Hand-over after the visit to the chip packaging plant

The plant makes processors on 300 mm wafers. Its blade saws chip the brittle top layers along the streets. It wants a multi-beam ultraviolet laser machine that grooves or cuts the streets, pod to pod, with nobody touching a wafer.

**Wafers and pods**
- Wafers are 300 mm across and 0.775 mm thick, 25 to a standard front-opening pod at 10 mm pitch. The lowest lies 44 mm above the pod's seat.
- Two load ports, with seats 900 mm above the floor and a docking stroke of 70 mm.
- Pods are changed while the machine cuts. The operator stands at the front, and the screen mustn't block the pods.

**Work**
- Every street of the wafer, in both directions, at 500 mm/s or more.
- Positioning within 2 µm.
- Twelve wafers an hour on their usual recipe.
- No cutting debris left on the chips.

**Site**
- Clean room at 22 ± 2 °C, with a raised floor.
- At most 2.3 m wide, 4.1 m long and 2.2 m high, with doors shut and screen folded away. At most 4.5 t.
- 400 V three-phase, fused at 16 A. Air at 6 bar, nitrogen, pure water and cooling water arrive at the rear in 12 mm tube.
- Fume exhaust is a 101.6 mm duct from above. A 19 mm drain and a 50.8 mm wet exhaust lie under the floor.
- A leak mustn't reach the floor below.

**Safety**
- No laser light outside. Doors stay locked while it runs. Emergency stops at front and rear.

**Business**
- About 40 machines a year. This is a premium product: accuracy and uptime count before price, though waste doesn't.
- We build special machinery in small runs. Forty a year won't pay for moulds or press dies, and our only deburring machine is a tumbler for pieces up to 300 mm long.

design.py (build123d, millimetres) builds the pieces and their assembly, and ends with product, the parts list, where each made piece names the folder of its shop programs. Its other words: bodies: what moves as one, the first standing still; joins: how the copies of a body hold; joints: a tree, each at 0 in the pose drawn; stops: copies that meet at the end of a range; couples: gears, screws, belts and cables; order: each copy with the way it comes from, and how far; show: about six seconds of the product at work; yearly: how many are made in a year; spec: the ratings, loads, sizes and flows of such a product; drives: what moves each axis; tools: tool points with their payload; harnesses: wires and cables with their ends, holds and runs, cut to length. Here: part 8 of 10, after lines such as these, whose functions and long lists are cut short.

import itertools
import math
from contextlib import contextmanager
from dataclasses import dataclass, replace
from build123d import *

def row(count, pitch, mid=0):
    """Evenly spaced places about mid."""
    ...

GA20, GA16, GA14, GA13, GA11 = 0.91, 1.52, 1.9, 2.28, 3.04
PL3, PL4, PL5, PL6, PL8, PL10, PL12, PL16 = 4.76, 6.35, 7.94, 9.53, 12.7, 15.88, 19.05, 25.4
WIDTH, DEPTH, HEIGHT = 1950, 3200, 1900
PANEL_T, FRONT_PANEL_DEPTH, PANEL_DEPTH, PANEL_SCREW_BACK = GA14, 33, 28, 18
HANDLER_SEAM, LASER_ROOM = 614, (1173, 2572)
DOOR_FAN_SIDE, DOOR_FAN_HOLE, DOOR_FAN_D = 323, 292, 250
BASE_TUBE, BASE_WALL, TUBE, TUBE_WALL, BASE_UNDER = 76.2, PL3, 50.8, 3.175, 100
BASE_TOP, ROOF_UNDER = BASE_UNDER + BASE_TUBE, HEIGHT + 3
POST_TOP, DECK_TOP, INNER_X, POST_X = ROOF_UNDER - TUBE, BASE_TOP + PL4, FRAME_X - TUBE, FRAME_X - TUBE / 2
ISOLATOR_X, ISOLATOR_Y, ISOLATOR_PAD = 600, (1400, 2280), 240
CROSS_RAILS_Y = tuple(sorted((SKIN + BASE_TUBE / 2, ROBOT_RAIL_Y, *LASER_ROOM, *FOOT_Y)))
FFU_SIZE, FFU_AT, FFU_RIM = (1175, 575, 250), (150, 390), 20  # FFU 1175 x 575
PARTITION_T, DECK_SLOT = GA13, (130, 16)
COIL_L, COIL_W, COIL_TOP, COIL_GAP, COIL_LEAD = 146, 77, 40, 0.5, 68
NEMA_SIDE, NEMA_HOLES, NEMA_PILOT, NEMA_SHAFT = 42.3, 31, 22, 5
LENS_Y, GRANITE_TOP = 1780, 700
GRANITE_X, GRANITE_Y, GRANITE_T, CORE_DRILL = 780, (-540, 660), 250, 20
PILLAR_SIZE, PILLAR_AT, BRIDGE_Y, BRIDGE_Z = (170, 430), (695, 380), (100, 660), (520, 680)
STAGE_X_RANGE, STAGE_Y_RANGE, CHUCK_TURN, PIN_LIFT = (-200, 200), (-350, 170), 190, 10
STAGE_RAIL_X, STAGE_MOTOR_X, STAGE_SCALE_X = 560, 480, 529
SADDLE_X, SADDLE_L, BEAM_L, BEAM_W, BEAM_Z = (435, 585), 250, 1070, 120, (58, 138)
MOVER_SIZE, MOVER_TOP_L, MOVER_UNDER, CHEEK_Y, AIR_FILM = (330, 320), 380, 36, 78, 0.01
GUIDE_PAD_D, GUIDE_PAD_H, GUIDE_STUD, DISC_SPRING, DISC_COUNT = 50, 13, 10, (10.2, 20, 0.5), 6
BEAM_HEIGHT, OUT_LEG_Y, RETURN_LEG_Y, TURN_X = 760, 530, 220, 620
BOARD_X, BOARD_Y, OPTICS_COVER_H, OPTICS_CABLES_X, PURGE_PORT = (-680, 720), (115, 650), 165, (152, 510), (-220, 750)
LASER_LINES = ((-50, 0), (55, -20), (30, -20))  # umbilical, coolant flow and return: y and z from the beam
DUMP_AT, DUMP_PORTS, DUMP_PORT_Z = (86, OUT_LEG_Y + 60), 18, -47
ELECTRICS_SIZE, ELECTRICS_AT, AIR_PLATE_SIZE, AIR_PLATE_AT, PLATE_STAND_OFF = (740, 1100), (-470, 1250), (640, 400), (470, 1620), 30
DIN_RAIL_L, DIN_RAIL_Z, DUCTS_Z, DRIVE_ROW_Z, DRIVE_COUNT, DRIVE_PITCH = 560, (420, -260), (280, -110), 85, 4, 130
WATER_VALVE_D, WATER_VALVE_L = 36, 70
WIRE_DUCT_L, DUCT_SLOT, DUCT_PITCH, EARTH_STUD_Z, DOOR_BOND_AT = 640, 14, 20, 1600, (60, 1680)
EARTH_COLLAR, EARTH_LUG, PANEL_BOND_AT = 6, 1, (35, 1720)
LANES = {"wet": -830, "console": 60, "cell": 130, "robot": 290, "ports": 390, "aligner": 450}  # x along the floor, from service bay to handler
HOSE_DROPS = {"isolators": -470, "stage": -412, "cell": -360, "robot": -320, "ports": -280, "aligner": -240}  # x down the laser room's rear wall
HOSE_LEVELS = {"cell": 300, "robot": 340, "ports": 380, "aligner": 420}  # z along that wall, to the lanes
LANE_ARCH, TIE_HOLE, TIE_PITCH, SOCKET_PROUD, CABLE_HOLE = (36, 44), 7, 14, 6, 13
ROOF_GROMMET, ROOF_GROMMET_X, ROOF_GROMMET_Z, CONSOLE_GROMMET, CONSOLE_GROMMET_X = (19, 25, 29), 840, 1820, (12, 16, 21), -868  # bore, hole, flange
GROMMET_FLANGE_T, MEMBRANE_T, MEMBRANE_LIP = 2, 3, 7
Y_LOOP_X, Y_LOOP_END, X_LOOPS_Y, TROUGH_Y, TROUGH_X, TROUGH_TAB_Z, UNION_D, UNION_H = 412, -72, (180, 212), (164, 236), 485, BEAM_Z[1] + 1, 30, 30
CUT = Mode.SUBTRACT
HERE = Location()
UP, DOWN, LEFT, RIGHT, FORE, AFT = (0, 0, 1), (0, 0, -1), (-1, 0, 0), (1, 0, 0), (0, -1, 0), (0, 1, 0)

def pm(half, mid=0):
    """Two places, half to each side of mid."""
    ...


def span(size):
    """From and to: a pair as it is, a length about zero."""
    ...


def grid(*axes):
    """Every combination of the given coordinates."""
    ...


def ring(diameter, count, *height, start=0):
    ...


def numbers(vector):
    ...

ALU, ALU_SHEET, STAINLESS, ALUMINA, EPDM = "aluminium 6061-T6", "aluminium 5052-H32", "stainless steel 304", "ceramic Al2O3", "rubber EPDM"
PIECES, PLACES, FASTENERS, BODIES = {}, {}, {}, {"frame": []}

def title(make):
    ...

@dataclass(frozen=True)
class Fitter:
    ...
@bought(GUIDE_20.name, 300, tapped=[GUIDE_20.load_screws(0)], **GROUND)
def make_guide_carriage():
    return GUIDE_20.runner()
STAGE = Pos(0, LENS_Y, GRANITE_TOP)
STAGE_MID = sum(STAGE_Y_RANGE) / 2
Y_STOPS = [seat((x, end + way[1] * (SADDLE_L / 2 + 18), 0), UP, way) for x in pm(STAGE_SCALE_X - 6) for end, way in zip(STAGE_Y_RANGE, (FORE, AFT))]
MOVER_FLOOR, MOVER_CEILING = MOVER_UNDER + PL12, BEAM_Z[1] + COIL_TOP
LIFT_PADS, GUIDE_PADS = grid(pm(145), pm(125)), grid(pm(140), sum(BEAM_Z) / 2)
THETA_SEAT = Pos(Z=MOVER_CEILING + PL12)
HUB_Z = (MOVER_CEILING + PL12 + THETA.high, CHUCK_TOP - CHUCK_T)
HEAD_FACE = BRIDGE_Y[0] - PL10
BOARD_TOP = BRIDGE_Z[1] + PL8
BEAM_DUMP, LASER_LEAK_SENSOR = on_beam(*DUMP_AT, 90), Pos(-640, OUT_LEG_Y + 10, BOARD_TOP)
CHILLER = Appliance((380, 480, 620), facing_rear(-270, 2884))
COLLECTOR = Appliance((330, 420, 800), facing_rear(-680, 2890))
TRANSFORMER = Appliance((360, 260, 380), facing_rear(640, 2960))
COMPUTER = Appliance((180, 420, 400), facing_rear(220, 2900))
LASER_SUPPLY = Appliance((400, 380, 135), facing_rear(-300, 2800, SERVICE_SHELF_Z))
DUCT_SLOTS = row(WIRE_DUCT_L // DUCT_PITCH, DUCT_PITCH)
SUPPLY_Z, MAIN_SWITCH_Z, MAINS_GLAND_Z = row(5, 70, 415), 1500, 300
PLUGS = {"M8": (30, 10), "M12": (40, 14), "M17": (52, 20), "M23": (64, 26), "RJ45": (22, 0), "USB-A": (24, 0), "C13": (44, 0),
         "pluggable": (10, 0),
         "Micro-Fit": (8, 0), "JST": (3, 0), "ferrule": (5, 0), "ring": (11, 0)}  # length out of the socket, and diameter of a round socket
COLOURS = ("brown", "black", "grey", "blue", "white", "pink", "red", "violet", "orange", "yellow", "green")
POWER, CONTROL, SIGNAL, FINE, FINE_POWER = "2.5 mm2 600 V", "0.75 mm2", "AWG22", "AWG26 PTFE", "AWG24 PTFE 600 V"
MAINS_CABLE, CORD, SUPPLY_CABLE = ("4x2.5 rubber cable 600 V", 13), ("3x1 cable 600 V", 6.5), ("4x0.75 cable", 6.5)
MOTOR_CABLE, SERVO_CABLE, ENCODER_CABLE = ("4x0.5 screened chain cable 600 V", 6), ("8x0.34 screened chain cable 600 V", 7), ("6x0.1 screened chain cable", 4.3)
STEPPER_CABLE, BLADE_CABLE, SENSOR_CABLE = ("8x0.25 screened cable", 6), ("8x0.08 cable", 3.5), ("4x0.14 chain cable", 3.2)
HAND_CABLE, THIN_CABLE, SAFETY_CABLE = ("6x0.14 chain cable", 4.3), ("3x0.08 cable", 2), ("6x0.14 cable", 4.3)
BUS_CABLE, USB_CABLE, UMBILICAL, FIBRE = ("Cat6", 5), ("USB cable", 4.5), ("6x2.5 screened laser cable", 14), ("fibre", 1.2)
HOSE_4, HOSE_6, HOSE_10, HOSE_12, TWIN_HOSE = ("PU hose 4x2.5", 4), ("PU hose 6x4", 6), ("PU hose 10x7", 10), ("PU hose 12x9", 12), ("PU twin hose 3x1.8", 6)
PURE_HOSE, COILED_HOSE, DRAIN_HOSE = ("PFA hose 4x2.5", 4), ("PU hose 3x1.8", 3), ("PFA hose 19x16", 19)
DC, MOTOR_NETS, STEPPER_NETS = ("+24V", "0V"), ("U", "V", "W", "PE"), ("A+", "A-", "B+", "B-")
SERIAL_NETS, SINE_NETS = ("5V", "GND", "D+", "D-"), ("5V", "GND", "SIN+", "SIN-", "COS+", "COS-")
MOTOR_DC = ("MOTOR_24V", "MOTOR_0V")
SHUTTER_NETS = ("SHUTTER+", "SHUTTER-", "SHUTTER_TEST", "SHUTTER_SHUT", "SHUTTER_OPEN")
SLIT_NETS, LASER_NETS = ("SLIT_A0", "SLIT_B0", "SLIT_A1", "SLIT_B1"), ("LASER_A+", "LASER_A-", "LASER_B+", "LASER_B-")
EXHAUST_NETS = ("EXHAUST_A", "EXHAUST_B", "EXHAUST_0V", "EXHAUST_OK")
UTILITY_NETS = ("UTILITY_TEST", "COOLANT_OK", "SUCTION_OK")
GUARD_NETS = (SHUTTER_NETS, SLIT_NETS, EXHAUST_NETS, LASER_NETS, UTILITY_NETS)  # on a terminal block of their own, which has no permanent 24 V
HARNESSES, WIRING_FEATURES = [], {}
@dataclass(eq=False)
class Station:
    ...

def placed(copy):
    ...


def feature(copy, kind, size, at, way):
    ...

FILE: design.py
def wired(make, part):
    """Gives a piece the sockets, unions, cable holes and tie bridges that the harnesses ask of it."""
    with BuildPart() as p:
        add(part)
        for kind, size, at, way in sorted(WIRING_FEATURES.get(title(make), ())):
            if kind == "tie":
                foot = part.closest_points(at)[0]
                places = [Plane(foot, x_dir=way, z_dir=Vector(at) - foot).location * Pos(0, y, -PL10) for y in span(TIE_PITCH)]
            else:
                places = [Plane(at, z_dir=way).location]
            with Locations(*places):
                if kind == "socket":
                    Cylinder(size / 2, 2 * SOCKET_PROUD)
                elif kind == "tie" and PIECES[title(make)]["material"] != ALU:  # cut by laser
                    Box(size, size, 2 * PL12, mode=CUT)
                else:
                    Cylinder(size / 2, 2 * PL12, mode=CUT)
    return p.part


def end(on, by, at, out, socket=0, frame=None, **more):
    """A socket, terminal or lead, in its piece's own axes if no frame is given."""
    piece, (plug, socket) = Fitter(frame) if frame else placed(on), PLUGS.get(by.split()[0], (0, socket))
    at, out = Vector(piece.point(at)), Vector(piece.way(out))
    if socket:
        feature(on, "socket", socket, at, out)
    words = {word: piece.way(value) if word == "row" else value for word, value in more.items()}
    return Station("ends", {"on": on, "by": by, **words}, at + out * SOCKET_PROUD * bool(socket), out, plug)


def lead(on, at, out, frame=None):
    """The cable that a unit comes with."""
    return end(on, "lead", at, out, frame=frame)


def nipple(on, at, out, frame=None, **more):
    """A hose's own fitting, screwed into a port. after: an earlier step, at which it is put on with its hose still coiled."""
    return end(on, "fitting", at, out, frame=frame, **more)


def union(on, hose, at, out, frame=None):
    """A push-in union of a bought unit."""
    return end(on, "fitting", at, out, hose[1] + 4, frame)


def to(**move):
    """A straight move of a run, to these coordinates."""
    return move


def tie(on, after=None, **move):
    return Station("holds", {"tie": on, **({"after": after} if after else {})}, move=move)


def mount(on, after=None, **move):
    """A bonded cable mount, where no bridge can be cut."""
    return Station("holds", {"by": "glue", "on": on, **({"after": after} if after else {})}, move=move)


def breakout(**move):
    return Station("holds", {}, move=move)


def through(on, diameter, **move):
    return {"holes": [(on, diameter)], **move}


def sealed(membrane, diameter, **move):
    """Through the rear partition, by a close hole in one of its membranes."""
    return {"holes": [(membrane, diameter), (REAR_WALL, diameter + 2 * MEMBRANE_LIP)], **move}


def bent_line(corners, radius):
    """Length and points of a line whose corners are bent to the radius, or as far as their legs allow."""
    legs = [b - a for a, b in itertools.pairwise(corners)]
    halves = [math.radians(u.get_angle(v)) / 2 for u, v in itertools.pairwise(legs)]
    wanted = [0, *(radius * math.tan(min(half, 1.5)) for half in halves), 0]
    shares = [min(1, leg.length / (a + b + 1e-6)) for leg, a, b in zip(legs, wanted, wanted[1:])]
    length, points = sum(leg.length for leg in legs), corners[:1]
    for k, half in enumerate(halves):
        if half > 0.01:
            u, v, corner, reach = legs[k].normalized(), legs[k + 1].normalized(), corners[k + 1], wanted[k + 1] * min(shares[k:k + 2])
            length -= 2 * reach * (1 - half / math.tan(half))
            points += [corner - u * reach, corner + (v - u).normalized() * reach * math.tan(half / 2), corner + v * reach]
    return length, [numbers(p) for before, p in itertools.pairwise(points) if min((p - before).length, (p - corners[-1]).length) > 2]


class Harness:
    """Cables and hoses that are laid together, after the step that fits a copy or group. Moves are counted from the origin."""

    def __init__(self, name, after, bend=45, origin=HERE):
        self.bend, self.origin, self.names, self.pins = bend, origin.position, {}, {}
        self.entry = {"name": name, "after": after, "ends": {}, "holds": {}, "runs": [], "wires": [], "cables": []}
        HARNESSES.append(self.entry)

    def name(self, station):
        if station not in self.names:
            on = station.words.get("on") if station.table == "ends" else "hold"
            self.names[station] = "_".join([*(on or "end").lower().replace("-", "").split(), str(len(self.names) + 1)])
            way = "along" if station.table == "holds" or station.words.get("by") == "strip" else "out"
            place = {} if "board" in station.words else {"at": numbers(station.at), way: numbers(station.way)}
            self.entry[station.table][self.names[station]] = {**station.words, **place}
        return self.names[station]

    def moved(self, here, move):
        return Vector(*(move[axis] + zero if axis in move else value for axis, zero, value in zip("xyz", self.origin, here)))

    def hold(self, station, along, here=(0, 0, 0)):
        station.at, station.way = self.moved(here, station.move), Vector(along).normalized()
        if "tie" in station.words and not station.bare:
            feature(station.words["tie"], "tie", TIE_HOLE, station.at, station.way)
        return station

    def run(self, start, *steps, bend=None, slack=0, **more):
        """From a station, by moves and holds, to another, which it gives. Stations are left and reached along their own way."""
        via, corners, bend = [self.name(start)], [start.free], bend or self.bend

        def run_out(station, toward, length):
            back = station.table == "holds" and (toward - station.at).dot(station.way) < 0
            way = station.way * (-1 if back else 1)
            return [] if way.get_angle(toward - station.free) < 1 else [station.free + way * length]

        for step in steps:
            move = step if isinstance(step, dict) else None if step.at else step.move
            if move is not None:
                if len(corners) == 1:
                    corners += run_out(start, self.moved(corners[0], move), bend)
                corners.append(self.moved(corners[-1], move))
                for on, diameter in move.get("holes", ()):
                    feature(on, "hole", diameter, corners[-1], (corners[-1] - corners[-2]).normalized())
                if move is step:
                    continue
                self.hold(step, corners[-1] - corners[-2], corners[-1])
            elif len(corners) == 1:
                third = min((step.free - start.free).length / 3, 2 * bend)
                corners += [*run_out(start, step.free, third), *run_out(step, start.free, third), step.free]
            else:
                last = run_out(step, corners[-1], abs((corners[-1] - step.free).dot(step.way)))
                corners = [*(corners[:-1] if last and (last[0] - corners[-1]).length < 3 else corners), *last, step.free]
            turns = [b for a, b, c in zip(corners, corners[1:], corners[2:]) if (b - a).get_angle(c - b) > 0.5]
            length, points = bent_line([corners[0], *turns, corners[-1]], bend)
            via, corners, start = [*via, math.ceil(1.004 * length + slack) if turns and length > 100 else round(length + slack + 0.1, 1), *points,
                                   self.name(step)], [step.free], step
        self.entry["runs"].append({"via": via, **more})
        return start

    def world(self, **move):
        """A move in the machine's coordinates."""
        return {axis: value - getattr(self.origin, axis.upper()) for axis, value in move.items()}

    def spot(self, copy, *point):
        """The move to a point of a piece."""
        return self.world(**dict(zip("xyz", placed(copy).point(point))))

    def rolling_loop(self, fixed, moving, travel, **more):
        """A U between two holds that point toward its bend; they lie level with each other in the middle of the travel."""
        ahead, radius = (moving.at - fixed.at).dot(fixed.way), (moving.at - fixed.at).cross(fixed.way).length / 2
        reach = travel / 4 + 10 + radius
        corners = (fixed.at + fixed.way * (reach + ahead / 2), moving.at + moving.way * (reach - ahead / 2))
        return self.run(fixed, *(self.world(**dict(zip("xyz", corner))) for corner in corners), moving, bend=radius, **more)

    def pin(self, station, net):
        nets = self.pins.setdefault(station, [])
        nets += [net] * (net not in nets)
        return str(nets.index(net) + 1)

    def core(self, net, start, finish, amps):
        pins, amps = (self.pin(start, net), self.pin(finish, net)), min(amps, 0.1) if net.endswith(SERIAL_NETS) else amps
        return [net, *pins, "green-yellow", 0] if net == "PE" else [net, *pins, COLOURS[(int(pins[1]) - 1) % len(COLOURS)], amps]

    def cable(self, kind, start, finish, nets=(), amps=0):
        cores = {"cores": [self.core(net, start, finish, amps) for net in nets]} if nets else {"amps": amps}
        self.entry["cables"].append({"kind": kind[0], "d": kind[1], "from": self.name(start), "to": self.name(finish), **cores})

    def wires(self, size, amps, nets, *ends):
        """A wire for each net, looped from end to end."""
        for net, (start, finish) in itertools.product(nets, itertools.pairwise(ends)):
            _, first, last, colour, load = self.core(net, start, finish, amps)
            self.entry["wires"].append([net, f"{self.name(start)}.{first}", f"{self.name(finish)}.{last}", f"{size} {colour}", load])


def single(name, after, kind, *steps, nets=(), amps=0, origin=HERE, **more):
    """A cable or hose by itself."""
    h = Harness(name, after, 6 * kind[1], origin)
    h.cable(kind, steps[0], h.run(*steps, **more), nets, amps)


def nets_of(unit, *nets):
    return tuple(net if net == "PE" else f"{unit.upper().replace(' ', '_')}_{net}" for net in nets)


# ---- The cabinet's terminals, and the trunks that leave it

PLATE, REAR_WALL, FRONT_WALL, ROOM_FLOOR, HANDLER_DECK = "Electrics plate-1", "Rear partition-1", "Front partition-1", "Laser room floor-1", "Handler deck-1"
PLATE_DONE, STRIP_DONE, SERVICES_IN, HANDLER_IN = f"Servo drive-{DRIVE_COUNT}", "Scanner holster-1", "Stack sleeve-1", "Spray lid-1"  # the last copies of these modules
BAY_WALL_Y, ROOM_WALL_Y, HANDLER_WALL_Y = LASER_ROOM[1] + PARTITION_T / 2, LASER_ROOM[1] - PARTITION_T / 2, LASER_ROOM[0] - PARTITION_T / 2
HOSE_ENTRY, CABLE_ENTRY, ARCH_ENTRY, FLOOR_TOP = "Hose membrane-1", "Cable membrane-1", "Arch membrane-1", BASE_TOP + GA14
PLATE_Y, PLATE_TIE_Z, AIR_TIE_Z, WALL_TIE_Z, FLOOR_TIES_Y = BAY_WALL_Y + PLATE_STAND_OFF, 730, 1440, 420, (2420, 1850, 1290)


def terminals(on, x, depth, z, pitch=6, **more):
    """A row of screw terminals in a device's top or underside."""
    return end(on, "ferrule", (x, -depth, z), UP if z > 0 else DOWN, row=RIGHT, pitch=pitch, **more)


def strip_plug(on, poles, x, depth, z):
    return end(on, f"pluggable 3.81 {poles}", (x, -depth, z), UP if z > 0 else DOWN, row=FORE, fitted_in_place=True, keyed="coding pins")


def io_plug(slot, poles):
    return strip_plug("Input output module-1", poles, row(16, 12)[slot], 30, -50)


def stepper_plug(drive, channel):
    return end(f"Stepper drive-{drive}", "Micro-Fit 2x4", (*grid(pm(12), (-34, -60))[channel], -50), DOWN, row=RIGHT, keyed="numbered sleeves")


def servo_plug(drive, axis, by="M17 8"):
    """Motors in one row, separate encoders in the other."""
    return end(f"Servo drive-{drive}", by, (20 if "M17" in by else -20, row(3, 32, -145)[axis], -72), DOWN, keyed="numbered sleeves", fitted_in_place=True)


def computer_plug(slot, by="RJ45", **more):
    return end("Computer-1", by, (row(7, 24)[6 - slot], COMPUTER.size[1] / 2, 380), AFT, row=RIGHT, **more)


def valve_port(number, hose):
    return union("Valve island-1", hose, (*grid(row(8, 12), (-12, -27))[number], -86), DOWN)


def ejector_port(number, hose):
    return union("Vacuum ejectors-1", hose, (row(4, 26)[number], -16, -65), DOWN)


def nitrogen_port(number):
    return union("Nitrogen regulator-1", HOSE_4, (row(3, 20)[number], -30, 22), FORE)


def supply_terminals(x):
    return terminals("Fuse block-1", x, 17, -25, after=PLATE_DONE)


def guard_terminals(nets):
    everything = sum(GUARD_NETS, ())
    places = dict(zip(everything, row(len(everything), 5)))
    return terminals("Terminal block-2", (places[nets[0]] + places[nets[-1]]) / 2, 17, -25, 5, after=PLATE_DONE)


def sensor_nets(unit, *signals):
    return (*DC, *nets_of(unit, *signals))


def leak_lead(number):
    return lead(f"Leak sensor-{number}", (0, 0, 14), UP)


def gather(h, x, r, *plugs):
    """Leads plugs of the cabinet down to a tie at the foot of its plate. r: the bundle's radius."""
    foot = h.hold(tie(PLATE, **h.world(x=x, y=PLATE_Y + r, z=PLATE_TIE_Z)), DOWN)
    for plug in plugs:
        h.run(plug, h.world(z=880), h.world(x=x, y=PLATE_Y + r, z=PLATE_TIE_Z + 50), foot, bend=45)
    return foot


def through_rear_wall(h, membrane, z, r):
    """The moves of a bundle of radius r down to a hole in the rear partition, and through it into the laser room."""
    return h.world(y=BAY_WALL_Y + 50, z=z), sealed(membrane, 2 * r + 2, **h.world(y=LASER_ROOM[1])), h.world(y=ROOM_WALL_Y - 55)


def braided(bundle):
    return {"cover": "braid"} if len(bundle) > 1 else {}


def hose_drop(h, name, r, *ports):
    """Leads hoses from the air plate through the partition, and down its other side. Gives the last tie."""
    fork = h.hold(tie("Air plate-1", **h.world(x=HOSE_DROPS[name], y=PLATE_Y + r, z=AIR_TIE_Z)), DOWN)
    for port in ports:
        h.run(port, h.world(z=port.at.Z - 30), h.world(x=fork.at.X, y=fork.at.Y, z=AIR_TIE_Z + 30), fork, bend=30)
    return h.run(fork, *through_rear_wall(h, HOSE_ENTRY, 1320, r), h.world(z=1230), h.world(y=ROOM_WALL_Y - r, z=1130),
                 *(tie(REAR_WALL, **h.world(z=z)) for z in (1010, 850)), bend=40, **braided(ports))


def trunk(h, lane, r, plugs=(), sockets=(), ports=()):
    """Gathers cables from the cabinet's plugs and the computer's sockets, and hoses from the air plate's ports, and leads them along the laser room's floor."""
    x = LANES[lane]
    wall = h.hold(tie(REAR_WALL, **h.world(x=x, y=BAY_WALL_Y + r, z=WALL_TIE_Z)), DOWN)
    if plugs:
        h.run(gather(h, x, r, *plugs), wall, bend=60, cover="braid")
    for socket in sockets:
        h.run(socket, h.world(y=BAY_WALL_Y + 55), h.world(x=x, y=BAY_WALL_Y + r, z=WALL_TIE_Z + 60), wall, bend=35)
    floor = h.run(wall, h.world(y=BAY_WALL_Y + 55, z=290), h.world(z=DECK_TOP + r), through(ARCH_ENTRY, 2 * r + 3, **h.world(y=ROOM_WALL_Y)),
                  h.world(y=FLOOR_TIES_Y[0] + 110), h.world(y=FLOOR_TIES_Y[0] + 30, z=FLOOR_TOP + r),
                  tie(ROOM_FLOOR, **h.world(y=FLOOR_TIES_Y[0])), bend=55, cover="braid")
    if ports:
        drop = hose_drop(h, lane, 3 if len(ports) == 1 else 6, *ports)
        h.run(drop, tie(REAR_WALL, **h.world(z=520)), h.world(z=HOSE_LEVELS[lane]), *(tie(REAR_WALL, **h.world(x=at)) for at in (-130, x - 110)),
              h.world(x=x - 60), h.world(x=x, y=FLOOR_TIES_Y[0] + 50, z=FLOOR_TOP + r), floor, bend=40, **braided(ports))
    return h.run(floor, *(tie(ROOM_FLOOR, **h.world(y=y)) for y in FLOOR_TIES_Y[1:]), cover="braid")


def onto_deck(h, r):
    """The moves of a trunk through its arch in the front partition."""
    return h.world(y=1260), h.world(y=1150, z=DECK_TOP + r)


def wire_mains():
    x, gland_y = placed("Mains gland-1").point((0, 0, 12))[:2]
    h = Harness("Mains", "@mains panel")
    outside = Station("ends", {"by": "open"}, Vector(x, gland_y + 30, MAINS_GLAND_Z), Vector(FORE))
    stripped = Station("ends", {"by": "strip"}, move=to(z=1380))
    feed, switched = (end("Main switch-1", "ferrule", (0, y, -24), DOWN, row=RIGHT, pitch=5) for y in (-4, 4))
    stud, breaker = end("Earth stud-1", "ring M6", (0, 0, EARTH_COLLAR), LEFT, row=UP), terminals("Main breaker-1", 0, 40, 65, 25)
    earth = terminals("Terminal block-1", -45, 14, 25)
    h.run(outside, Station("holds", {"by": "Mains gland-1"}, move=to(y=gland_y)), to(y=3120), to(z=400), to(x=INNER_X - 7, y=3130, z=500),
          *(mount("Post-8", z=z) for z in row(3, 350, 950)), stripped, bend=55)
    h.run(stripped, to(z=feed.at.Z - 50), to(x=x, z=feed.at.Z), feed, bend=25)
    h.run(stripped, to(y=3080, z=1480), to(z=EARTH_STUD_Z), stud, bend=25)
    rail = h.run(switched, to(y=3050), to(x=INNER_X - 5, z=POST_TOP + 30), mount("Top side rail-2", y=2950))
    h.run(stud, to(y=3090), to(z=rail.at.Z), rail, bend=25)
    fork = h.run(rail, mount("Top side rail-2", y=2760), cover="sleeve")
    h.run(fork, to(y=breaker.at.Y), to(x=breaker.at.X), breaker)
    h.run(fork, to(y=2690), to(x=earth.at.X), to(y=earth.at.Y, z=1800), earth)
    h.cable(MAINS_CABLE, outside, stripped, ("L1", "L2", "L3", "PE"), 9)
    h.wires(POWER, 9, ("L1", "L2", "L3"), stripped, feed)
    h.wires(POWER, 0, ("PE",), stripped, stud, earth)
    h.wires(POWER, 9, ("1L1", "1L2", "1L3"), switched, breaker)

    h = Harness("Transformer", SERVICES_IN, 30)
    primary, secondary = (end("Transformer-1", "M23 6", (x, TRANSFORMER.size[1] / 2, 300), AFT, keyed="insert turned") for x in (-140, -90))
    breaker, branches = terminals("Main breaker-1", 0, 40, -65, 25), terminals("Branch breaker-1", -40, 25, 42.5, 18)
    earth = terminals("Terminal block-1", -30, 14, 25)
    foot = h.run(primary, to(y=2720), to(x=812, y=PLATE_Y + 6), tie(PLATE, z=PLATE_TIE_Z), cover="sleeve")
    h.run(secondary, to(y=2720), to(x=812, y=PLATE_Y + 6), foot, cover="sleeve")
    top = h.run(foot, tie(PLATE, z=1100), tie(PLATE, z=1480), cover="sleeve")
    h.run(top, to(z=1565), to(x=breaker.at.X, y=breaker.at.Y, z=1572), breaker)
    fork = h.run(top, to(x=824, z=1580), to(z=1775), tie(PLATE, x=700), cover="sleeve")
    h.run(fork, to(x=670), to(x=branches.at.X, y=branches.at.Y), branches)
    h.run(fork, to(x=640), to(x=400, y=PLATE_Y + 3), tie(PLATE, x=340), to(x=earth.at.X, y=earth.at.Y), earth)
    h.wires(POWER, 9, ("2L1", "2L2", "2L3"), breaker, primary)
    h.wires("4 mm2 600 V", 16, ("R", "S", "T"), secondary, branches)
    h.wires("4 mm2 600 V", 0, ("PE",), earth, secondary)


def in_duct(h, duct, y, *ends, beyond=None):
    """Dresses wires from their terminals through the nearest slots into a duct. Gives the last breakout: beyond, if the wires go on to that x."""
    middle, _, z = placed(duct).point((0, 0, 0))
    slots = {station: min((middle + x for x in DUCT_SLOTS), key=lambda x: abs(x - station.at.X)) for station in ends}
    places = sorted({x + DUCT_PITCH for x in slots.values()}, reverse=True)[1:]
    forks = [h.hold(breakout(x=x - 2, y=y, z=z), LEFT) for x in ([*places, beyond] if beyond else places[:-1])]
    for a, b in itertools.pairwise(forks):
        h.run(a, b, dressed=True, **{"in": duct})
    for station, x in slots.items():
        fork = min((fork for fork in forks if abs(fork.at.X - x) > DUCT_SLOT), key=lambda fork: abs(fork.at.X - x))
        h.run(station, to(x=x, y=y, z=z - 32 * station.way.Z), to(z=z), fork, dressed=True)
    return forks[-1]


def wire_cabinet():
    drives = [f"Servo drive-{k + 1}" for k in range(DRIVE_COUNT)]
    h = Harness("Cabinet power", PLATE_DONE, 15)
    breakers = [terminals("Branch breaker-1", x, 17, -42.5, 18) for x in row(4, 35.5)]
    (first, link), (second, linked) = ([terminals(f"Contactor-{k}", 0, 17, z, 10) for z in pm(42.5)] for k in (1, 2))
    supply, block = terminals("Power supply-1", -25, 17, -62.5), terminals("Terminal block-1", 0, 17, -25)
    inlets = [end(drive, "pluggable 5.08 3", (20, -19, 72), UP, row=RIGHT) for drive in drives]
    in_duct(h, "Wire duct-1", PLATE_Y + 17, *breakers, first, second, supply, block, *inlets)
    h.run(link, to(z=link.at.Z + 30), linked, dressed=True)
    for nets, ends in ((("Q1L", "Q1N"), (breakers[0], first)), (("K1L", "K1N"), (link, linked)), (("K2L", "K2N"), (second, *inlets)),
                       (("Q2L", "Q2N"), (breakers[1], block)),
                       (("Q3L", "Q3N"), (breakers[2], supply, block)), (("Q4L", "Q4N"), (breakers[3], block)), (("PE",), (supply, block, *inlets[::-1]))):
        h.wires("1.5 mm2 600 V", 7, nets, *ends)

    h = Harness("Cabinet control", PLATE_DONE, 15)
    supply = terminals("Power supply-1", 28, 45, -62.5, 8)
    relay, guarding = strip_plug("Safety relay-1", 12, -11, 45, -50), strip_plug("Safety relay-1", 20, 11, 45, -50)
    (first, link), (second, linked) = ([terminals(f"Contactor-{k}", 0, 45, z, 7) for z in pm(42.5)] for k in (1, 2))
    logic = [strip_plug(drive, 6, -20, 45, 72) for drive in drives]
    *steppers, module = (strip_plug(name, 4, 0, 30, 50) for name in ("Stepper drive-1", "Stepper drive-2", "Input output module-1"))
    feed, fuses, guards = terminals("Fuse block-1", 28, 17, 25, 8), terminals("Fuse block-1", -20, 17, 25), terminals("Terminal block-2", 0, 17, 25, 5)
    upper = in_duct(h, "Wire duct-1", PLATE_Y + 45, supply, relay, guarding, first, second, *logic, beyond=160)
    lower = in_duct(h, "Wire duct-2", PLATE_Y + 30, *steppers, module, feed, fuses, guards, beyond=160)
    h.run(upper, to(x=120), to(y=PLATE_Y + 8, z=1440), tie(PLATE, z=DRIVE_ROW_Z + ELECTRICS_AT[1]), to(z=1230), to(y=lower.at.Y, z=lower.at.Z), lower,
          bend=35, cover="spiral")
    h.run(link, to(z=link.at.Z + 30), linked, dressed=True)
    h.wires("4 mm2", 12, DC, supply, feed)
    for net, ends in (("OUT2_24V", (supply, first)), ("K1_24V", (link, linked)), (MOTOR_DC[0], (second, feed)), (MOTOR_DC[1], (supply, feed))):
        h.wires("4 mm2", 17, (net,), *ends)
    h.wires(CONTROL, 4.5, nets_of("logic", "24V", "0V"), fuses, relay, *logic)
    h.wires(CONTROL, 4.5, nets_of("module", "24V", "0V"), fuses, module)
    for k, (drive, amps) in enumerate(zip(steppers, (4.4, 5.2)), 1):
        h.wires(CONTROL, amps, nets_of(f"stepper {k}", "24V", "0V"), fuses, drive)
    h.wires(SIGNAL, 0.3, ("STO1", "STO2", "HALT"), relay, *logic)
    for k, contactor in enumerate((first, second), 1):
        h.wires(SIGNAL, 0.15, nets_of(f"K{k}", "COIL+", "COIL-", "MIRROR"), relay, contactor)
    h.wires(SIGNAL, 0.01, ("MIRROR_LINK",), first, second)
    h.wires(SIGNAL, 0.35, sum(GUARD_NETS, ()), guarding, guards)

    h = Harness("Appliance cords", SERVICES_IN, 40)
    block = terminals("Terminal block-1", 25, 14, 25)
    wall = h.run(block, to(z=1790), to(x=45), to(y=BAY_WALL_Y + 9, z=1650), tie(REAR_WALL, z=1550), tie(REAR_WALL, z=1350), cover="ties")
    low = h.run(wall, tie(REAR_WALL, z=1020), to(z=980), breakout(y=BAY_WALL_Y + 35, z=960), cover="ties")
    laser = end("Laser supply-1", "C13", (-LASER_SUPPLY.size[0] / 2, 120, 60), LEFT, row=AFT)
    chiller, computer = (end(name, "C13", (x, 180, unit.size[2]), UP, row=RIGHT) for name, unit,
                         x in (("Chiller-1", CHILLER, -150), ("Computer-1", COMPUTER, 60)))
    collector = end("Dust collector-1", "C13", (-COLLECTOR.size[0] / 2, 170, 740), LEFT, row=AFT)
    h.run(wall, to(y=laser.at.Y, z=laser.at.Z), laser)
    h.run(low, to(y=collector.at.Y, z=collector.at.Z), collector)
    for unit in (chiller, computer):
        h.run(low, unit)
    for unit, branch, amps in ((laser, "Q2", 3.5), (computer, "Q3", 1.5), (chiller, "Q4", 4), (collector, "Q4", 3.3)):
        h.cable(CORD, block, unit, (branch + "L", branch + "N", "PE"), amps)

    fan_nets, frame_y, rail_x, rail_z = ("Q3L", "Q3N", "PE"), LASER_ROOM[1] + TUBE / 2 + 4, INNER_X - 4, POST_TOP + 30
    grommet = to(x=ROOF_GROMMET_X, z=ROOF_GROMMET_Z + 5.8)  # above the safety harness
    single("Filter fan cord", "Fan filter unit-1", CORD, terminals("Terminal block-1", -12, 14, 25), to(y=frame_y, z=rail_z), mount("Top cross rail-3", x=600),
           to(x=660), to(y=2680, **grommet), to(y=2520), to(x=rail_x, y=2430, z=rail_z),
           *(mount("Top side rail-2", y=y) for y in row(4, -310, sum(LASER_ROOM) / 2)), to(y=1345), to(y=1235, **grommet), to(y=1050), to(x=650, y=850),
           end("Fan filter unit-1", "C13", (500, FFU_SIZE[1] / 2, FFU_SIZE[2] - 50), AFT, row=RIGHT), nets=fan_nets, amps=0.8)
    single("Door fan cord", "Pivot screw-10", CORD, end("Terminal block-1", "ferrule", (0, -48, 0), FORE, row=RIGHT, pitch=6), to(y=2720), to(z=1800),
           to(x=400, y=frame_y, z=rail_z + 10), *(mount("Top cross rail-3", x=x) for x in (470, 720)), to(x=770), to(x=860, y=2740, z=1850),
           to(x=POST_X, y=frame_y, z=1720), *(mount("Post-6", z=z) for z in row(5, -335, 990)), to(z=250), to(x=865, y=2700, z=DECK_TOP + 4),
           *(mount("Service deck-1", y=y) for y in (2760, 3020)), to(y=3100), to(x=790), to(x=760, y=3120), mount("Service deck-1", x=720), to(x=620),
           to(x=700, y=DEPTH - PANEL_T - 6.5, z=500), mount("Electrics door-1", z=620), to(z=700), to(y=3150, z=780),
           lead("Door fan-1", (-DOOR_FAN_D / 2, 50, 0), LEFT), nets=fan_nets, amps=0.35)
    h = Harness("Door bond", "Pivot screw-10", 20)
    rail, leaf = (end(f"Earth stud-{k}", "ring M6", (0, 0, EARTH_COLLAR), out, row=UP) for k, out in ((2, RIGHT), (4, FORE)))
    h.wires(POWER, 0, ("PE",), rail, h.run(rail, to(x=leaf.at.X - 15), to(x=leaf.at.X, y=leaf.at.Y, z=leaf.at.Z + 50), leaf, slack=25))

    h = Harness("Mains panel bond", "Pivot screw-10", 20)
    rail, sheet = (end(f"Earth stud-{k}", "ring M6", (0, 0, z), out, row=UP) for k, z, out in ((2, EARTH_COLLAR + EARTH_LUG, LEFT), (3, EARTH_COLLAR, FORE)))
    h.wires("4 mm2 600 V", 0, ("PE",), rail, h.run(rail, to(x=sheet.at.X), to(y=sheet.at.Y, z=sheet.at.Z + 50), sheet, slack=15))

    h, bus, exhaust = Harness("Air plate", SERVICES_IN, 25), io_plug(12, 12), guard_terminals(EXHAUST_NETS)
    fork = h.run(bus, to(z=880), to(x=215, y=PLATE_Y + 4.5, z=905), tie(PLATE, x=130))
    h.run(exhaust, to(y=fork.at.Y, z=fork.at.Z), fork)
    fork = h.run(fork, to(x=60), to(x=-48, y=BAY_WALL_Y + 4.5), *(tie(REAR_WALL, z=z) for z in row(3, 330, 1330)),
                 to(y=PLATE_Y + 4.5, z=1800), tie("Air plate-1", x=-170), cover="braid")
    for source, unit, by, top, nets in ((exhaust, "Valve island-1", "M12 5", (-30, -20, 86), EXHAUST_NETS),
                                        (bus, "Valve island-1", "M12 4", (30, -20, 86), nets_of("valves", "24V", "0V", "A", "B")),
                                        (bus, "Vacuum ejectors-1", "M8 4", (35, -16, 65), nets_of("ejectors", "24V", "0V", "A", "B")),
                                        (bus, "Air regulator-1", "M8 4", (-40, -20, 55), nets_of("air", "24V", "0V", "OK"))):
        socket = end(unit, by, top, UP)
        fork = h.run(fork, tie("Air plate-1", x=socket.at.X + 45))
        h.cable(SENSOR_CABLE, source, h.run(fork, to(x=socket.at.X, y=socket.at.Y), socket), nets, 0.3)

    def bus_socket(unit, x):
        return end(unit, "RJ45", (x, -195, 45) if unit in drives else (x, -79, 0), FORE, row=RIGHT)

    for k, (a, b) in enumerate(itertools.pairwise(drives), 1):
        single(f"Drive bus {k}", PLATE_DONE, BUS_CABLE, bus_socket(a, 20), to(y=PLATE_Y + 255), bus_socket(b, -20))
    single("Module bus", PLATE_DONE, BUS_CABLE, bus_socket(drives[0], -20), to(y=PLATE_Y + 255), to(x=720, z=1150), to(z=990), to(x=610, y=2820),
           bus_socket("Input output module-1", -50))
    single("Computer bus", SERVICES_IN, BUS_CABLE, bus_socket(drives[-1], 20), to(y=2860),
           end("Computer-1", "RJ45", (-35, 40, COMPUTER.size[2]), UP, row=RIGHT))


GRANITE, TROUGH, CHUCK_MOTOR, GUIDE_PADS_IN = "Granite base-1", "Cable trough-1", "Chuck motor stator-1", "Preload air pad-2"


def pad_port(number, way, kind="Lift"):
    """A port in the rim of an air pad; way is in the stage's axes."""
    pad, (radius, height, last) = f"{kind} air pad-{number}", (32.5, 9, "Lift pad nut-4") if kind == "Lift" else (GUIDE_PAD_D / 2, 6, GUIDE_PADS_IN)
    return nipple(pad, tuple(Vector(placed(pad).point((0, 0, height))) + Vector(way) * radius), tuple(way), HERE, after=last)


def wire_linear_motor(h, name, plugs, coil, head):
    h.cable(MOTOR_CABLE, plugs[0], coil, nets_of(name, *MOTOR_NETS), 2.3)
    h.cable(ENCODER_CABLE, plugs[1], head, nets_of(name, *SINE_NETS), 0.1)


def stage_loops(h, start, side, r, plugs):
    """From the granite over the loop of y, where this side's motor and read head branch off, and over the loop of x to the mover.
    The loops are trackless clean-room cable: a chain would shed dust beside the wafer, and its links would shake the cut."""
    x, lane, number = side * Y_LOOP_X, X_LOOPS_Y[side > 0], 1 if side > 0 else 2
    fixed = h.run(start, mount(GRANITE, y=STAGE_MID + Y_LOOP_END), cover="braid")
    beam = h.rolling_loop(fixed, h.hold(tie(TROUGH, x=x, y=Y_LOOP_END, z=TROUGH_TAB_Z + GA13 + r), FORE), STAGE_Y_RANGE[1] - STAGE_Y_RANGE[0],
                          cover="white sleeve")
    coil, head = lead(f"Linear motor coil-{number}", (side * COIL_LEAD, 0, COIL_TOP), UP), lead(f"Read head-{number}", (side * 17.5, 0, 7), (side, 0, 0))
    past_damper = to(y=-25), to(x=x - side * 12, y=COIL_LEAD)
    h.run(beam, *past_damper, to(x=side * STAGE_MOTOR_X), coil, bend=38)
    h.run(beam, *past_damper, to(x=side * STAGE_SCALE_X, z=170), to(z=7), head, bend=28)
    wire_linear_motor(h, f"y{number}", plugs, coil, head)
    fixed = h.run(beam, to(y=100), to(y=lane, z=120), to(x=side * 320, z=BEAM_Z[0] + GA13 + r), tie(TROUGH, x=side * 290), tie(TROUGH, x=0), cover="braid")
    tongue = h.hold(tie("Mover top-1", x=0, y=lane, z=MOVER_CEILING + PL12 + r), (-side, 0, 0))
    return h.rolling_loop(fixed, tongue, STAGE_X_RANGE[1] - STAGE_X_RANGE[0], cover="white sleeve")


def wire_stage():
    right, left, across = ([servo_plug(1, axis), servo_plug(1, axis, "M12 8")] for axis in range(3))
    h, r, turn = Harness("Stage right", SERVICES_IN, 45, STAGE), 8, servo_plug(2, 0)
    edge = h.run(gather(h, 340, r, *right, *across, turn), *through_rear_wall(h, CABLE_ENTRY, 600, r), to(z=r), mount(GRANITE, y=620),
                 to(y=560), to(x=Y_LOOP_X, y=400), mount(GRANITE, y=300), cover="braid")
    tongue = stage_loops(h, edge, 1, r, right)
    coil, head = lead("Linear motor coil-3", (COIL_L / 2, 0, 18), RIGHT), lead("Read head-3", (17.5, 0, 18), RIGHT)
    for unit in (coil, head):
        h.run(tongue, to(x=140), to(y=120, z=260), to(x=118, **h.world(y=unit.at.Y)), h.world(z=unit.at.Z), unit, bend=40)
    wire_linear_motor(h, "x", across, coil, head)
    motor = h.run(tongue, to(x=75), to(y=108, z=216), lead(CHUCK_MOTOR, (18, 108, 19), RIGHT))
    h.cable(SERVO_CABLE, turn, motor, nets_of("chuck", *MOTOR_NETS, *SERIAL_NETS), 1.7)

    h, r = Harness("Stage left", SERVICES_IN, 45, STAGE), 8
    hoses = {ejector_port(0, HOSE_6): HOSE_6, valve_port(9, HOSE_4): HOSE_4, valve_port(12, HOSE_4): HOSE_4, valve_port(13, HOSE_4): HOSE_4}
    edge = h.run(hose_drop(h, "stage", 6, *hoses), to(z=r), mount(GRANITE, y=620), mount(GRANITE, y=300), cover="braid")
    h.run(gather(h, 200, 5, *left), *through_rear_wall(h, CABLE_ENTRY, 620, 5), to(z=5), to(y=520), mount(GRANITE, x=120), mount(GRANITE, x=-200), to(x=-320),
          to(x=-Y_LOOP_X, y=380, z=r), edge, bend=40)
    tongue = stage_loops(h, edge, -1, r, left)
    users = [h.run(tongue, to(x=-65), to(y=108, z=THETA_SEAT.position.Z + z), union(CHUCK_MOTOR, hose, (-18, 108, z), LEFT), bend=34)
             for hose, z in ((HOSE_6, 24.5), (HOSE_4, 13.5))]
    users += [h.run(tongue, to(x=-75), to(y=125, z=150), through("Mover base-1", 8, z=MOVER_UNDER + PL12 / 2), to(z=9), pad_port(2, RIGHT), bend=25),
              h.run(tongue, to(x=-50), to(y=135, z=165), to(z=GUIDE_PADS[0][1]), to(y=66), pad_port(1, RIGHT, "Guide"), bend=25)]
    for (port, hose), user in zip(hoses.items(), users):
        h.cable(hose, port, user)

    for k, (a, b, way) in enumerate(((2, 1, FORE), (1, 3, RIGHT), (3, 4, AFT)), 1):
        single(f"Lift pad link {k}", "Lift pad nut-4", HOSE_4, pad_port(a, way), pad_port(b, -Vector(way)))
    single("Guide pad link 1", GUIDE_PADS_IN, HOSE_4, pad_port(2, RIGHT, "Preload"), pad_port(1, LEFT, "Preload"))
    for k, (a, b) in enumerate(((1, 2), (2, 1)), 2):
        start, finish, floor = pad_port(a, DOWN, "Guide"), pad_port(b, DOWN, "Preload"), through("Mover base-1", 8, z=MOVER_UNDER + PL12 / 2)
        single(f"Guide pad link {k}", GUIDE_PADS_IN, HOSE_4, start, floor, to(z=22), to(y=finish.at.Y - LENS_Y), floor, finish, origin=STAGE, bend=20)
    # A coil in the rotor's hole: it draws out, so that the cylinder is plugged above the rotor
    floor = THETA_SEAT.position.Z + UNION_H
    coil = [to(x=x, y=y, z=floor + 13 + 1.5 * k) for k, (x, y) in enumerate(ring(44, 6, start=45))][1:]
    single("Lift pin air", "Chuck motor rotor-1", COILED_HOSE, nipple("Chuck motor rotor-1", (10, 10, UNION_H), UP), to(z=floor + 13), *coil,
           to(x=10, y=10, z=floor + 22), nipple("Pin cylinder barrel-1", (10, 10, HUB_Z[0] - 45), DOWN), origin=STAGE)

    h, under = Harness("Isolator air", SERVICES_IN, 30), GRANITE_TOP - GRANITE_T - 3
    port, valve_x = valve_port(15, HOSE_6), [x + 100 for x in pm(ISOLATOR_X)]

    def valve(number, way):
        return union(f"Air isolator-{number}", HOSE_6, (100, 20 * way[1], 175), way)
    h.cable(HOSE_6, port, h.run(hose_drop(h, "isolators", 3, port), tie(REAR_WALL, z=520), to(z=370), to(x=valve_x[0], y=2400), valve(2, AFT)))
    for k, (a, b, way) in enumerate(((2, 1, -1), (3, 4, 1)), 1):
        y = row(6, 130 * way, sum(ISOLATOR_Y) / 2)
        single(f"Isolator link {k}", "@cutting unit", HOSE_6, valve(a, (0, way, 0)), to(y=y[0] - 50 * way), to(y=y[0] + 60 * way, z=under),
               mount(GRANITE, y=y[1]), mount(GRANITE, y=y[4]),
               to(y=y[5] - 60 * way), to(y=y[5] + 50 * way, z=370.25), valve(b, (0, -way, 0)))
    single("Isolator link 3", "@cutting unit", HOSE_6, valve(1, FORE), to(y=1285), to(x=-420, z=under), *(mount(GRANITE, x=x) for x in row(3, 450, 100)),
           to(x=620), to(x=valve_x[1], z=370.25), valve(3, FORE))

def wire_optics():
    h, r, board = Harness("Optics", SERVICES_IN, 40, STAGE), 8, "Breadboard-1"
    blades, wheel, focus = [stepper_plug(*channel) for channel in grid((1, 2), (0, 1))], stepper_plug(2, 2), stepper_plug(2, 3)
    shutter, trim, meter, height = guard_terminals(SHUTTER_NETS), io_plug(0, 4), io_plug(1, 6), io_plug(2, 4)
    z = BOARD_TOP + r
    first = h.run(gather(h, OPTICS_CABLES_X[1], r, *blades, wheel, focus, shutter, trim, meter, height), *through_rear_wall(h, CABLE_ENTRY, 600, r), to(z=0),
                  h.world(y=ROOM_WALL_Y - r, z=800),
                  *(tie(REAR_WALL, z=at) for at in row(3, 220, 380)), to(z=z), mount(board, y=610), mount(board, y=430), cover="braid", bend=45)
    second = h.run(first, to(y=375), mount(board, x=400), cover="braid")
    third = h.run(second, mount(board, x=270), cover="braid")
    fourth = h.run(third, to(x=OPTICS_CABLES_X[0]), to(y=220, z=BOARD_TOP + 5), mount(board, y=150))
    stepper = nets_of("wheel", *STEPPER_NETS, *SERIAL_NETS)
    h.cable(STEPPER_CABLE, wheel, h.run(first, lead("Stepper case-1", (NEMA_SIDE / 2, 0, -35), RIGHT)), stepper, 1.7)
    h.cable(SENSOR_CABLE, meter, h.run(first, to(y=390), to(x=TURN_X + 70), to(y=460, z=720), lead("Power meter-1", (0, -18, -40), FORE), bend=25),
            nets_of("power", "+", "-"), 0.01)
    for k, plug in enumerate(blades, 1):
        motor, (fork, x) = lead(f"Blade motor-{k}", (49, 0, 10), UP), ((third, 235), (second, 335))[k > 2]
        h.run(fork, to(x=x - 6 * (k % 2)), to(y=305, **h.world(z=motor.at.Z)), h.world(y=motor.at.Y), motor, bend=20)
        h.cable(BLADE_CABLE, plug, motor, nets_of(f"blade {k}", "U", "V", "W", *SERIAL_NETS), 0.5)
    h.cable(SENSOR_CABLE, trim, h.run(third, to(x=200), to(y=430, z=BEAM_HEIGHT), end("Attenuator-1", "M8 4", (0, -23, 0), FORE), bend=20),
            sensor_nets("attenuator", "A", "B"), 0.2)
    h.cable(SAFETY_CABLE, shutter, h.run(third, to(x=245), to(x=190, z=z + 34), to(x=45), to(y=430, z=BEAM_HEIGHT),
                                         lead("Shutter solenoid-1", (-17.5, 0, -25), LEFT), bend=20), SHUTTER_NETS, 0.35)
    h.cable(SENSOR_CABLE, meter, h.run(third, to(x=140, z=BOARD_TOP + 1.6), mount(board, y=470), to(y=DUMP_AT[1]), to(x=125, z=BEAM_HEIGHT - 35),
                                     lead("Beam dump-1", (0, -18, -35), FORE), bend=15), ("+24V", "DUMP_COOL"), 0.02)
    h.cable(SENSOR_CABLE, meter, h.run(third, to(x=200, z=BOARD_TOP + 1.6), *(mount(board, x=x) for x in row(3, -310, -250)), to(x=LASER_LEAK_SENSOR.position.X),
                                     mount(board, y=440), to(y=470), to(y=500, z=BOARD_TOP + 32), to(y=LASER_LEAK_SENSOR.position.Y), leak_lead(1), bend=15),
            sensor_nets("laser leak", "OK"), 0.02)
    out = [through("Head plate-1", 22, y=HEAD_FACE + PL10 / 2), to(y=36)]
    h.cable(STEPPER_CABLE, focus, h.run(fourth, *out, to(x=125, z=780), end("Focus motor-1", "Micro-Fit 2x4", (45 + NEMA_SIDE / 2, 36, 780), RIGHT, frame=STAGE, row=UP, fitted_in_place=True)),
            nets_of("focus", "U", "V", "W", "BRAKE", *SERIAL_NETS), 2.5)
    h.cable(SENSOR_CABLE, height, h.run(fourth, to(y=50), to(x=105, z=600), end("Height sensor-1", "M8 4", (105, 50, 518), UP), bend=20),
            sensor_nets("height", "+", "-"), 0.15)

    top = GRANITE_TOP + BRIDGE_Z[1] + OPTICS_COVER_H + 2.5
    single("Microscope bus", "Optics cover-1", BUS_CABLE, computer_plug(4, fitted_in_place=True), sealed(CABLE_ENTRY, 7, y=LASER_ROOM[1]), to(y=ROOM_WALL_Y - 40), to(z=660),
           to(y=ROOM_WALL_Y - 2.5, z=760),
           *(tie(REAR_WALL, z=z) for z in row(3, 320, 1140)), to(z=top), mount("Optics cover-1", y=2380), to(y=2300), mount("Optics cover-1", x=0),
           to(x=-110), mount("Optics cover-1", y=1950),
           to(y=LENS_Y), end("Microscope-1", "RJ45", (-110, 0, 745), UP, row=RIGHT), amps=0.35)

    single("Laser umbilical", SERVICES_IN, UMBILICAL, lead("Laser head-1", (-625, *LASER_LINES[0]), LEFT), to(x=-800), to(y=2480, z=1340),
           sealed(HOSE_ENTRY, 16, y=LASER_ROOM[1]), to(y=2740),
           to(x=-680, z=1200), end("Laser supply-1", "M23 6", (LASER_SUPPLY.size[0] / 2, 60, 70), RIGHT, fitted_in_place=True),
           nets=("DIODE+", "DIODE-", "RF", "RF_RETURN", "READY", "PE"), amps=12)
    gate, interlock = (end("Laser supply-1", by, (-LASER_SUPPLY.size[0] / 2, y, 60), LEFT, row=AFT) for by, y in (("RJ45", -60), ("M12 4", 40)))
    single("Laser gate", SERVICES_IN, BUS_CABLE, end("Computer-1", "RJ45", (35, 40, COMPUTER.size[2]), UP, row=RIGHT), to(z=720), to(x=40, z=900),
           to(z=gate.at.Z), gate)
    single("Laser interlock", SERVICES_IN, SENSOR_CABLE, guard_terminals(LASER_NETS), to(z=895), to(y=PLATE_Y + 1.6, z=860), mount(PLATE, x=120), to(x=90),
           to(x=20, y=interlock.at.Y, z=1000), to(z=interlock.at.Z), interlock, nets=LASER_NETS, amps=0.02)
    inlet, outlet = (nipple("Laser head-1", (-620, *port), LEFT) for port in LASER_LINES[1:])
    feed, onward = (union("Beam dump-1", HOSE_10, (15, y, DUMP_PORT_Z), RIGHT) for y in span(DUMP_PORTS))
    bridge, back = "Granite bridge-1", LENS_Y + BRIDGE_Y[1] + 5
    single("Coolant link", SERVICES_IN, HOSE_10, onward, to(y=2490), to(x=-30, z=1362), to(x=-130, y=back), *(mount(bridge, x=x) for x in (-200, -520)),
           to(x=-580), to(x=-720, z=inlet.at.Z), to(y=inlet.at.Y), inlet, bend=45)
    to_dump = (feed, to(y=2505), to(x=-20, z=1335), to(x=-130, y=back), *(mount(bridge, x=x) for x in (-200, -520)), to(x=-720), to(y=2530, z=1370))
    for name, start, x, low in (("flow", to_dump, -720, 900), ("return", (outlet, to(x=-750), to(y=2440), to(y=2530, z=1370)), -750, 880)):
        single(f"Coolant {name}", SERVICES_IN, HOSE_10, *start, sealed(HOSE_ENTRY, 12, y=LASER_ROOM[1]), to(y=2630),
               to(z=1200), to(y=BAY_WALL_Y + 5, z=1100), tie(REAR_WALL, z=1030), to(z=low), to(x=-580, y=2652), to(x=x + 350, y=2680),
               union("Chiller-1", HOSE_10, (x + 350, 2680, DECK_TOP + CHILLER.size[2]), UP, HERE))


def wire_utility_guards():
    h, top = Harness("Utility interlock", SERVICES_IN, 25), CHILLER.size[2]
    block, coolant = guard_terminals(UTILITY_NETS), end("Chiller-1", "M12 4", (-60, 180, top), UP)
    suction = end("Dust collector-1", "M12 4", (-COLLECTOR.size[0] / 2, 100, 680), LEFT)
    fork = h.run(block, to(z=885), to(y=PLATE_Y + 3, z=835), mount(PLATE, x=115), to(x=85), to(x=-20, y=suction.at.Y, z=DECK_TOP + top + 3),
                 mount("Chiller-1", x=-130), cover="sleeve")
    h.run(fork, to(x=-160), to(x=coolant.at.X, z=coolant.free.Z + 30), to(y=coolant.at.Y), coolant)
    h.run(fork, mount("Chiller-1", x=-340), to(x=-380), to(x=-430, z=suction.at.Z), suction)
    for unit, net in zip((coolant, suction), UTILITY_NETS[1:]):
        h.cable(SENSOR_CABLE, block, unit, (UTILITY_NETS[0], net), 0.02)

    h, r, plug = Harness("Water guard", "@supply panel", 30), 4, io_plug(8, 10)
    deck, rail, sensor = "Service deck-1", f"Base cross rail-{len(CROSS_RAILS_Y)}", leak_lead(2)
    fork = h.run(gather(h, 570, r, plug), to(z=680), to(y=BAY_WALL_Y + r, z=560), tie(REAR_WALL, z=WALL_TIE_Z), to(z=330), to(y=2680, z=DECK_TOP + r),
                 to(x=385, y=2740), *(mount(deck, y=y) for y in (2800, 3090)), to(y=3152), to(x=300, z=BASE_TOP + r),
                 *(mount(rail, x=x) for x in row(3, -320, -80)), cover="sleeve")
    h.run(fork, to(x=sensor.at.X), to(z=DECK_TOP + 50), to(y=sensor.at.Y), sensor, bend=20)
    h.cable(SENSOR_CABLE, plug, sensor, sensor_nets("bay leak", "OK"), 0.02)
    fork = h.run(fork, mount(rail, x=-690), cover="sleeve")
    for k in range(1, 4):
        valve = end(f"Water valve-{k}", "M8 4", (-WATER_VALVE_D / 2, 0, -58), LEFT)
        h.cable(SENSOR_CABLE, plug, h.run(fork, to(x=-745 + 8 * k), to(y=valve.at.Y, z=valve.at.Z), valve, bend=25), nets_of(f"inlet {k}", "ON", "0V"), 0.25)
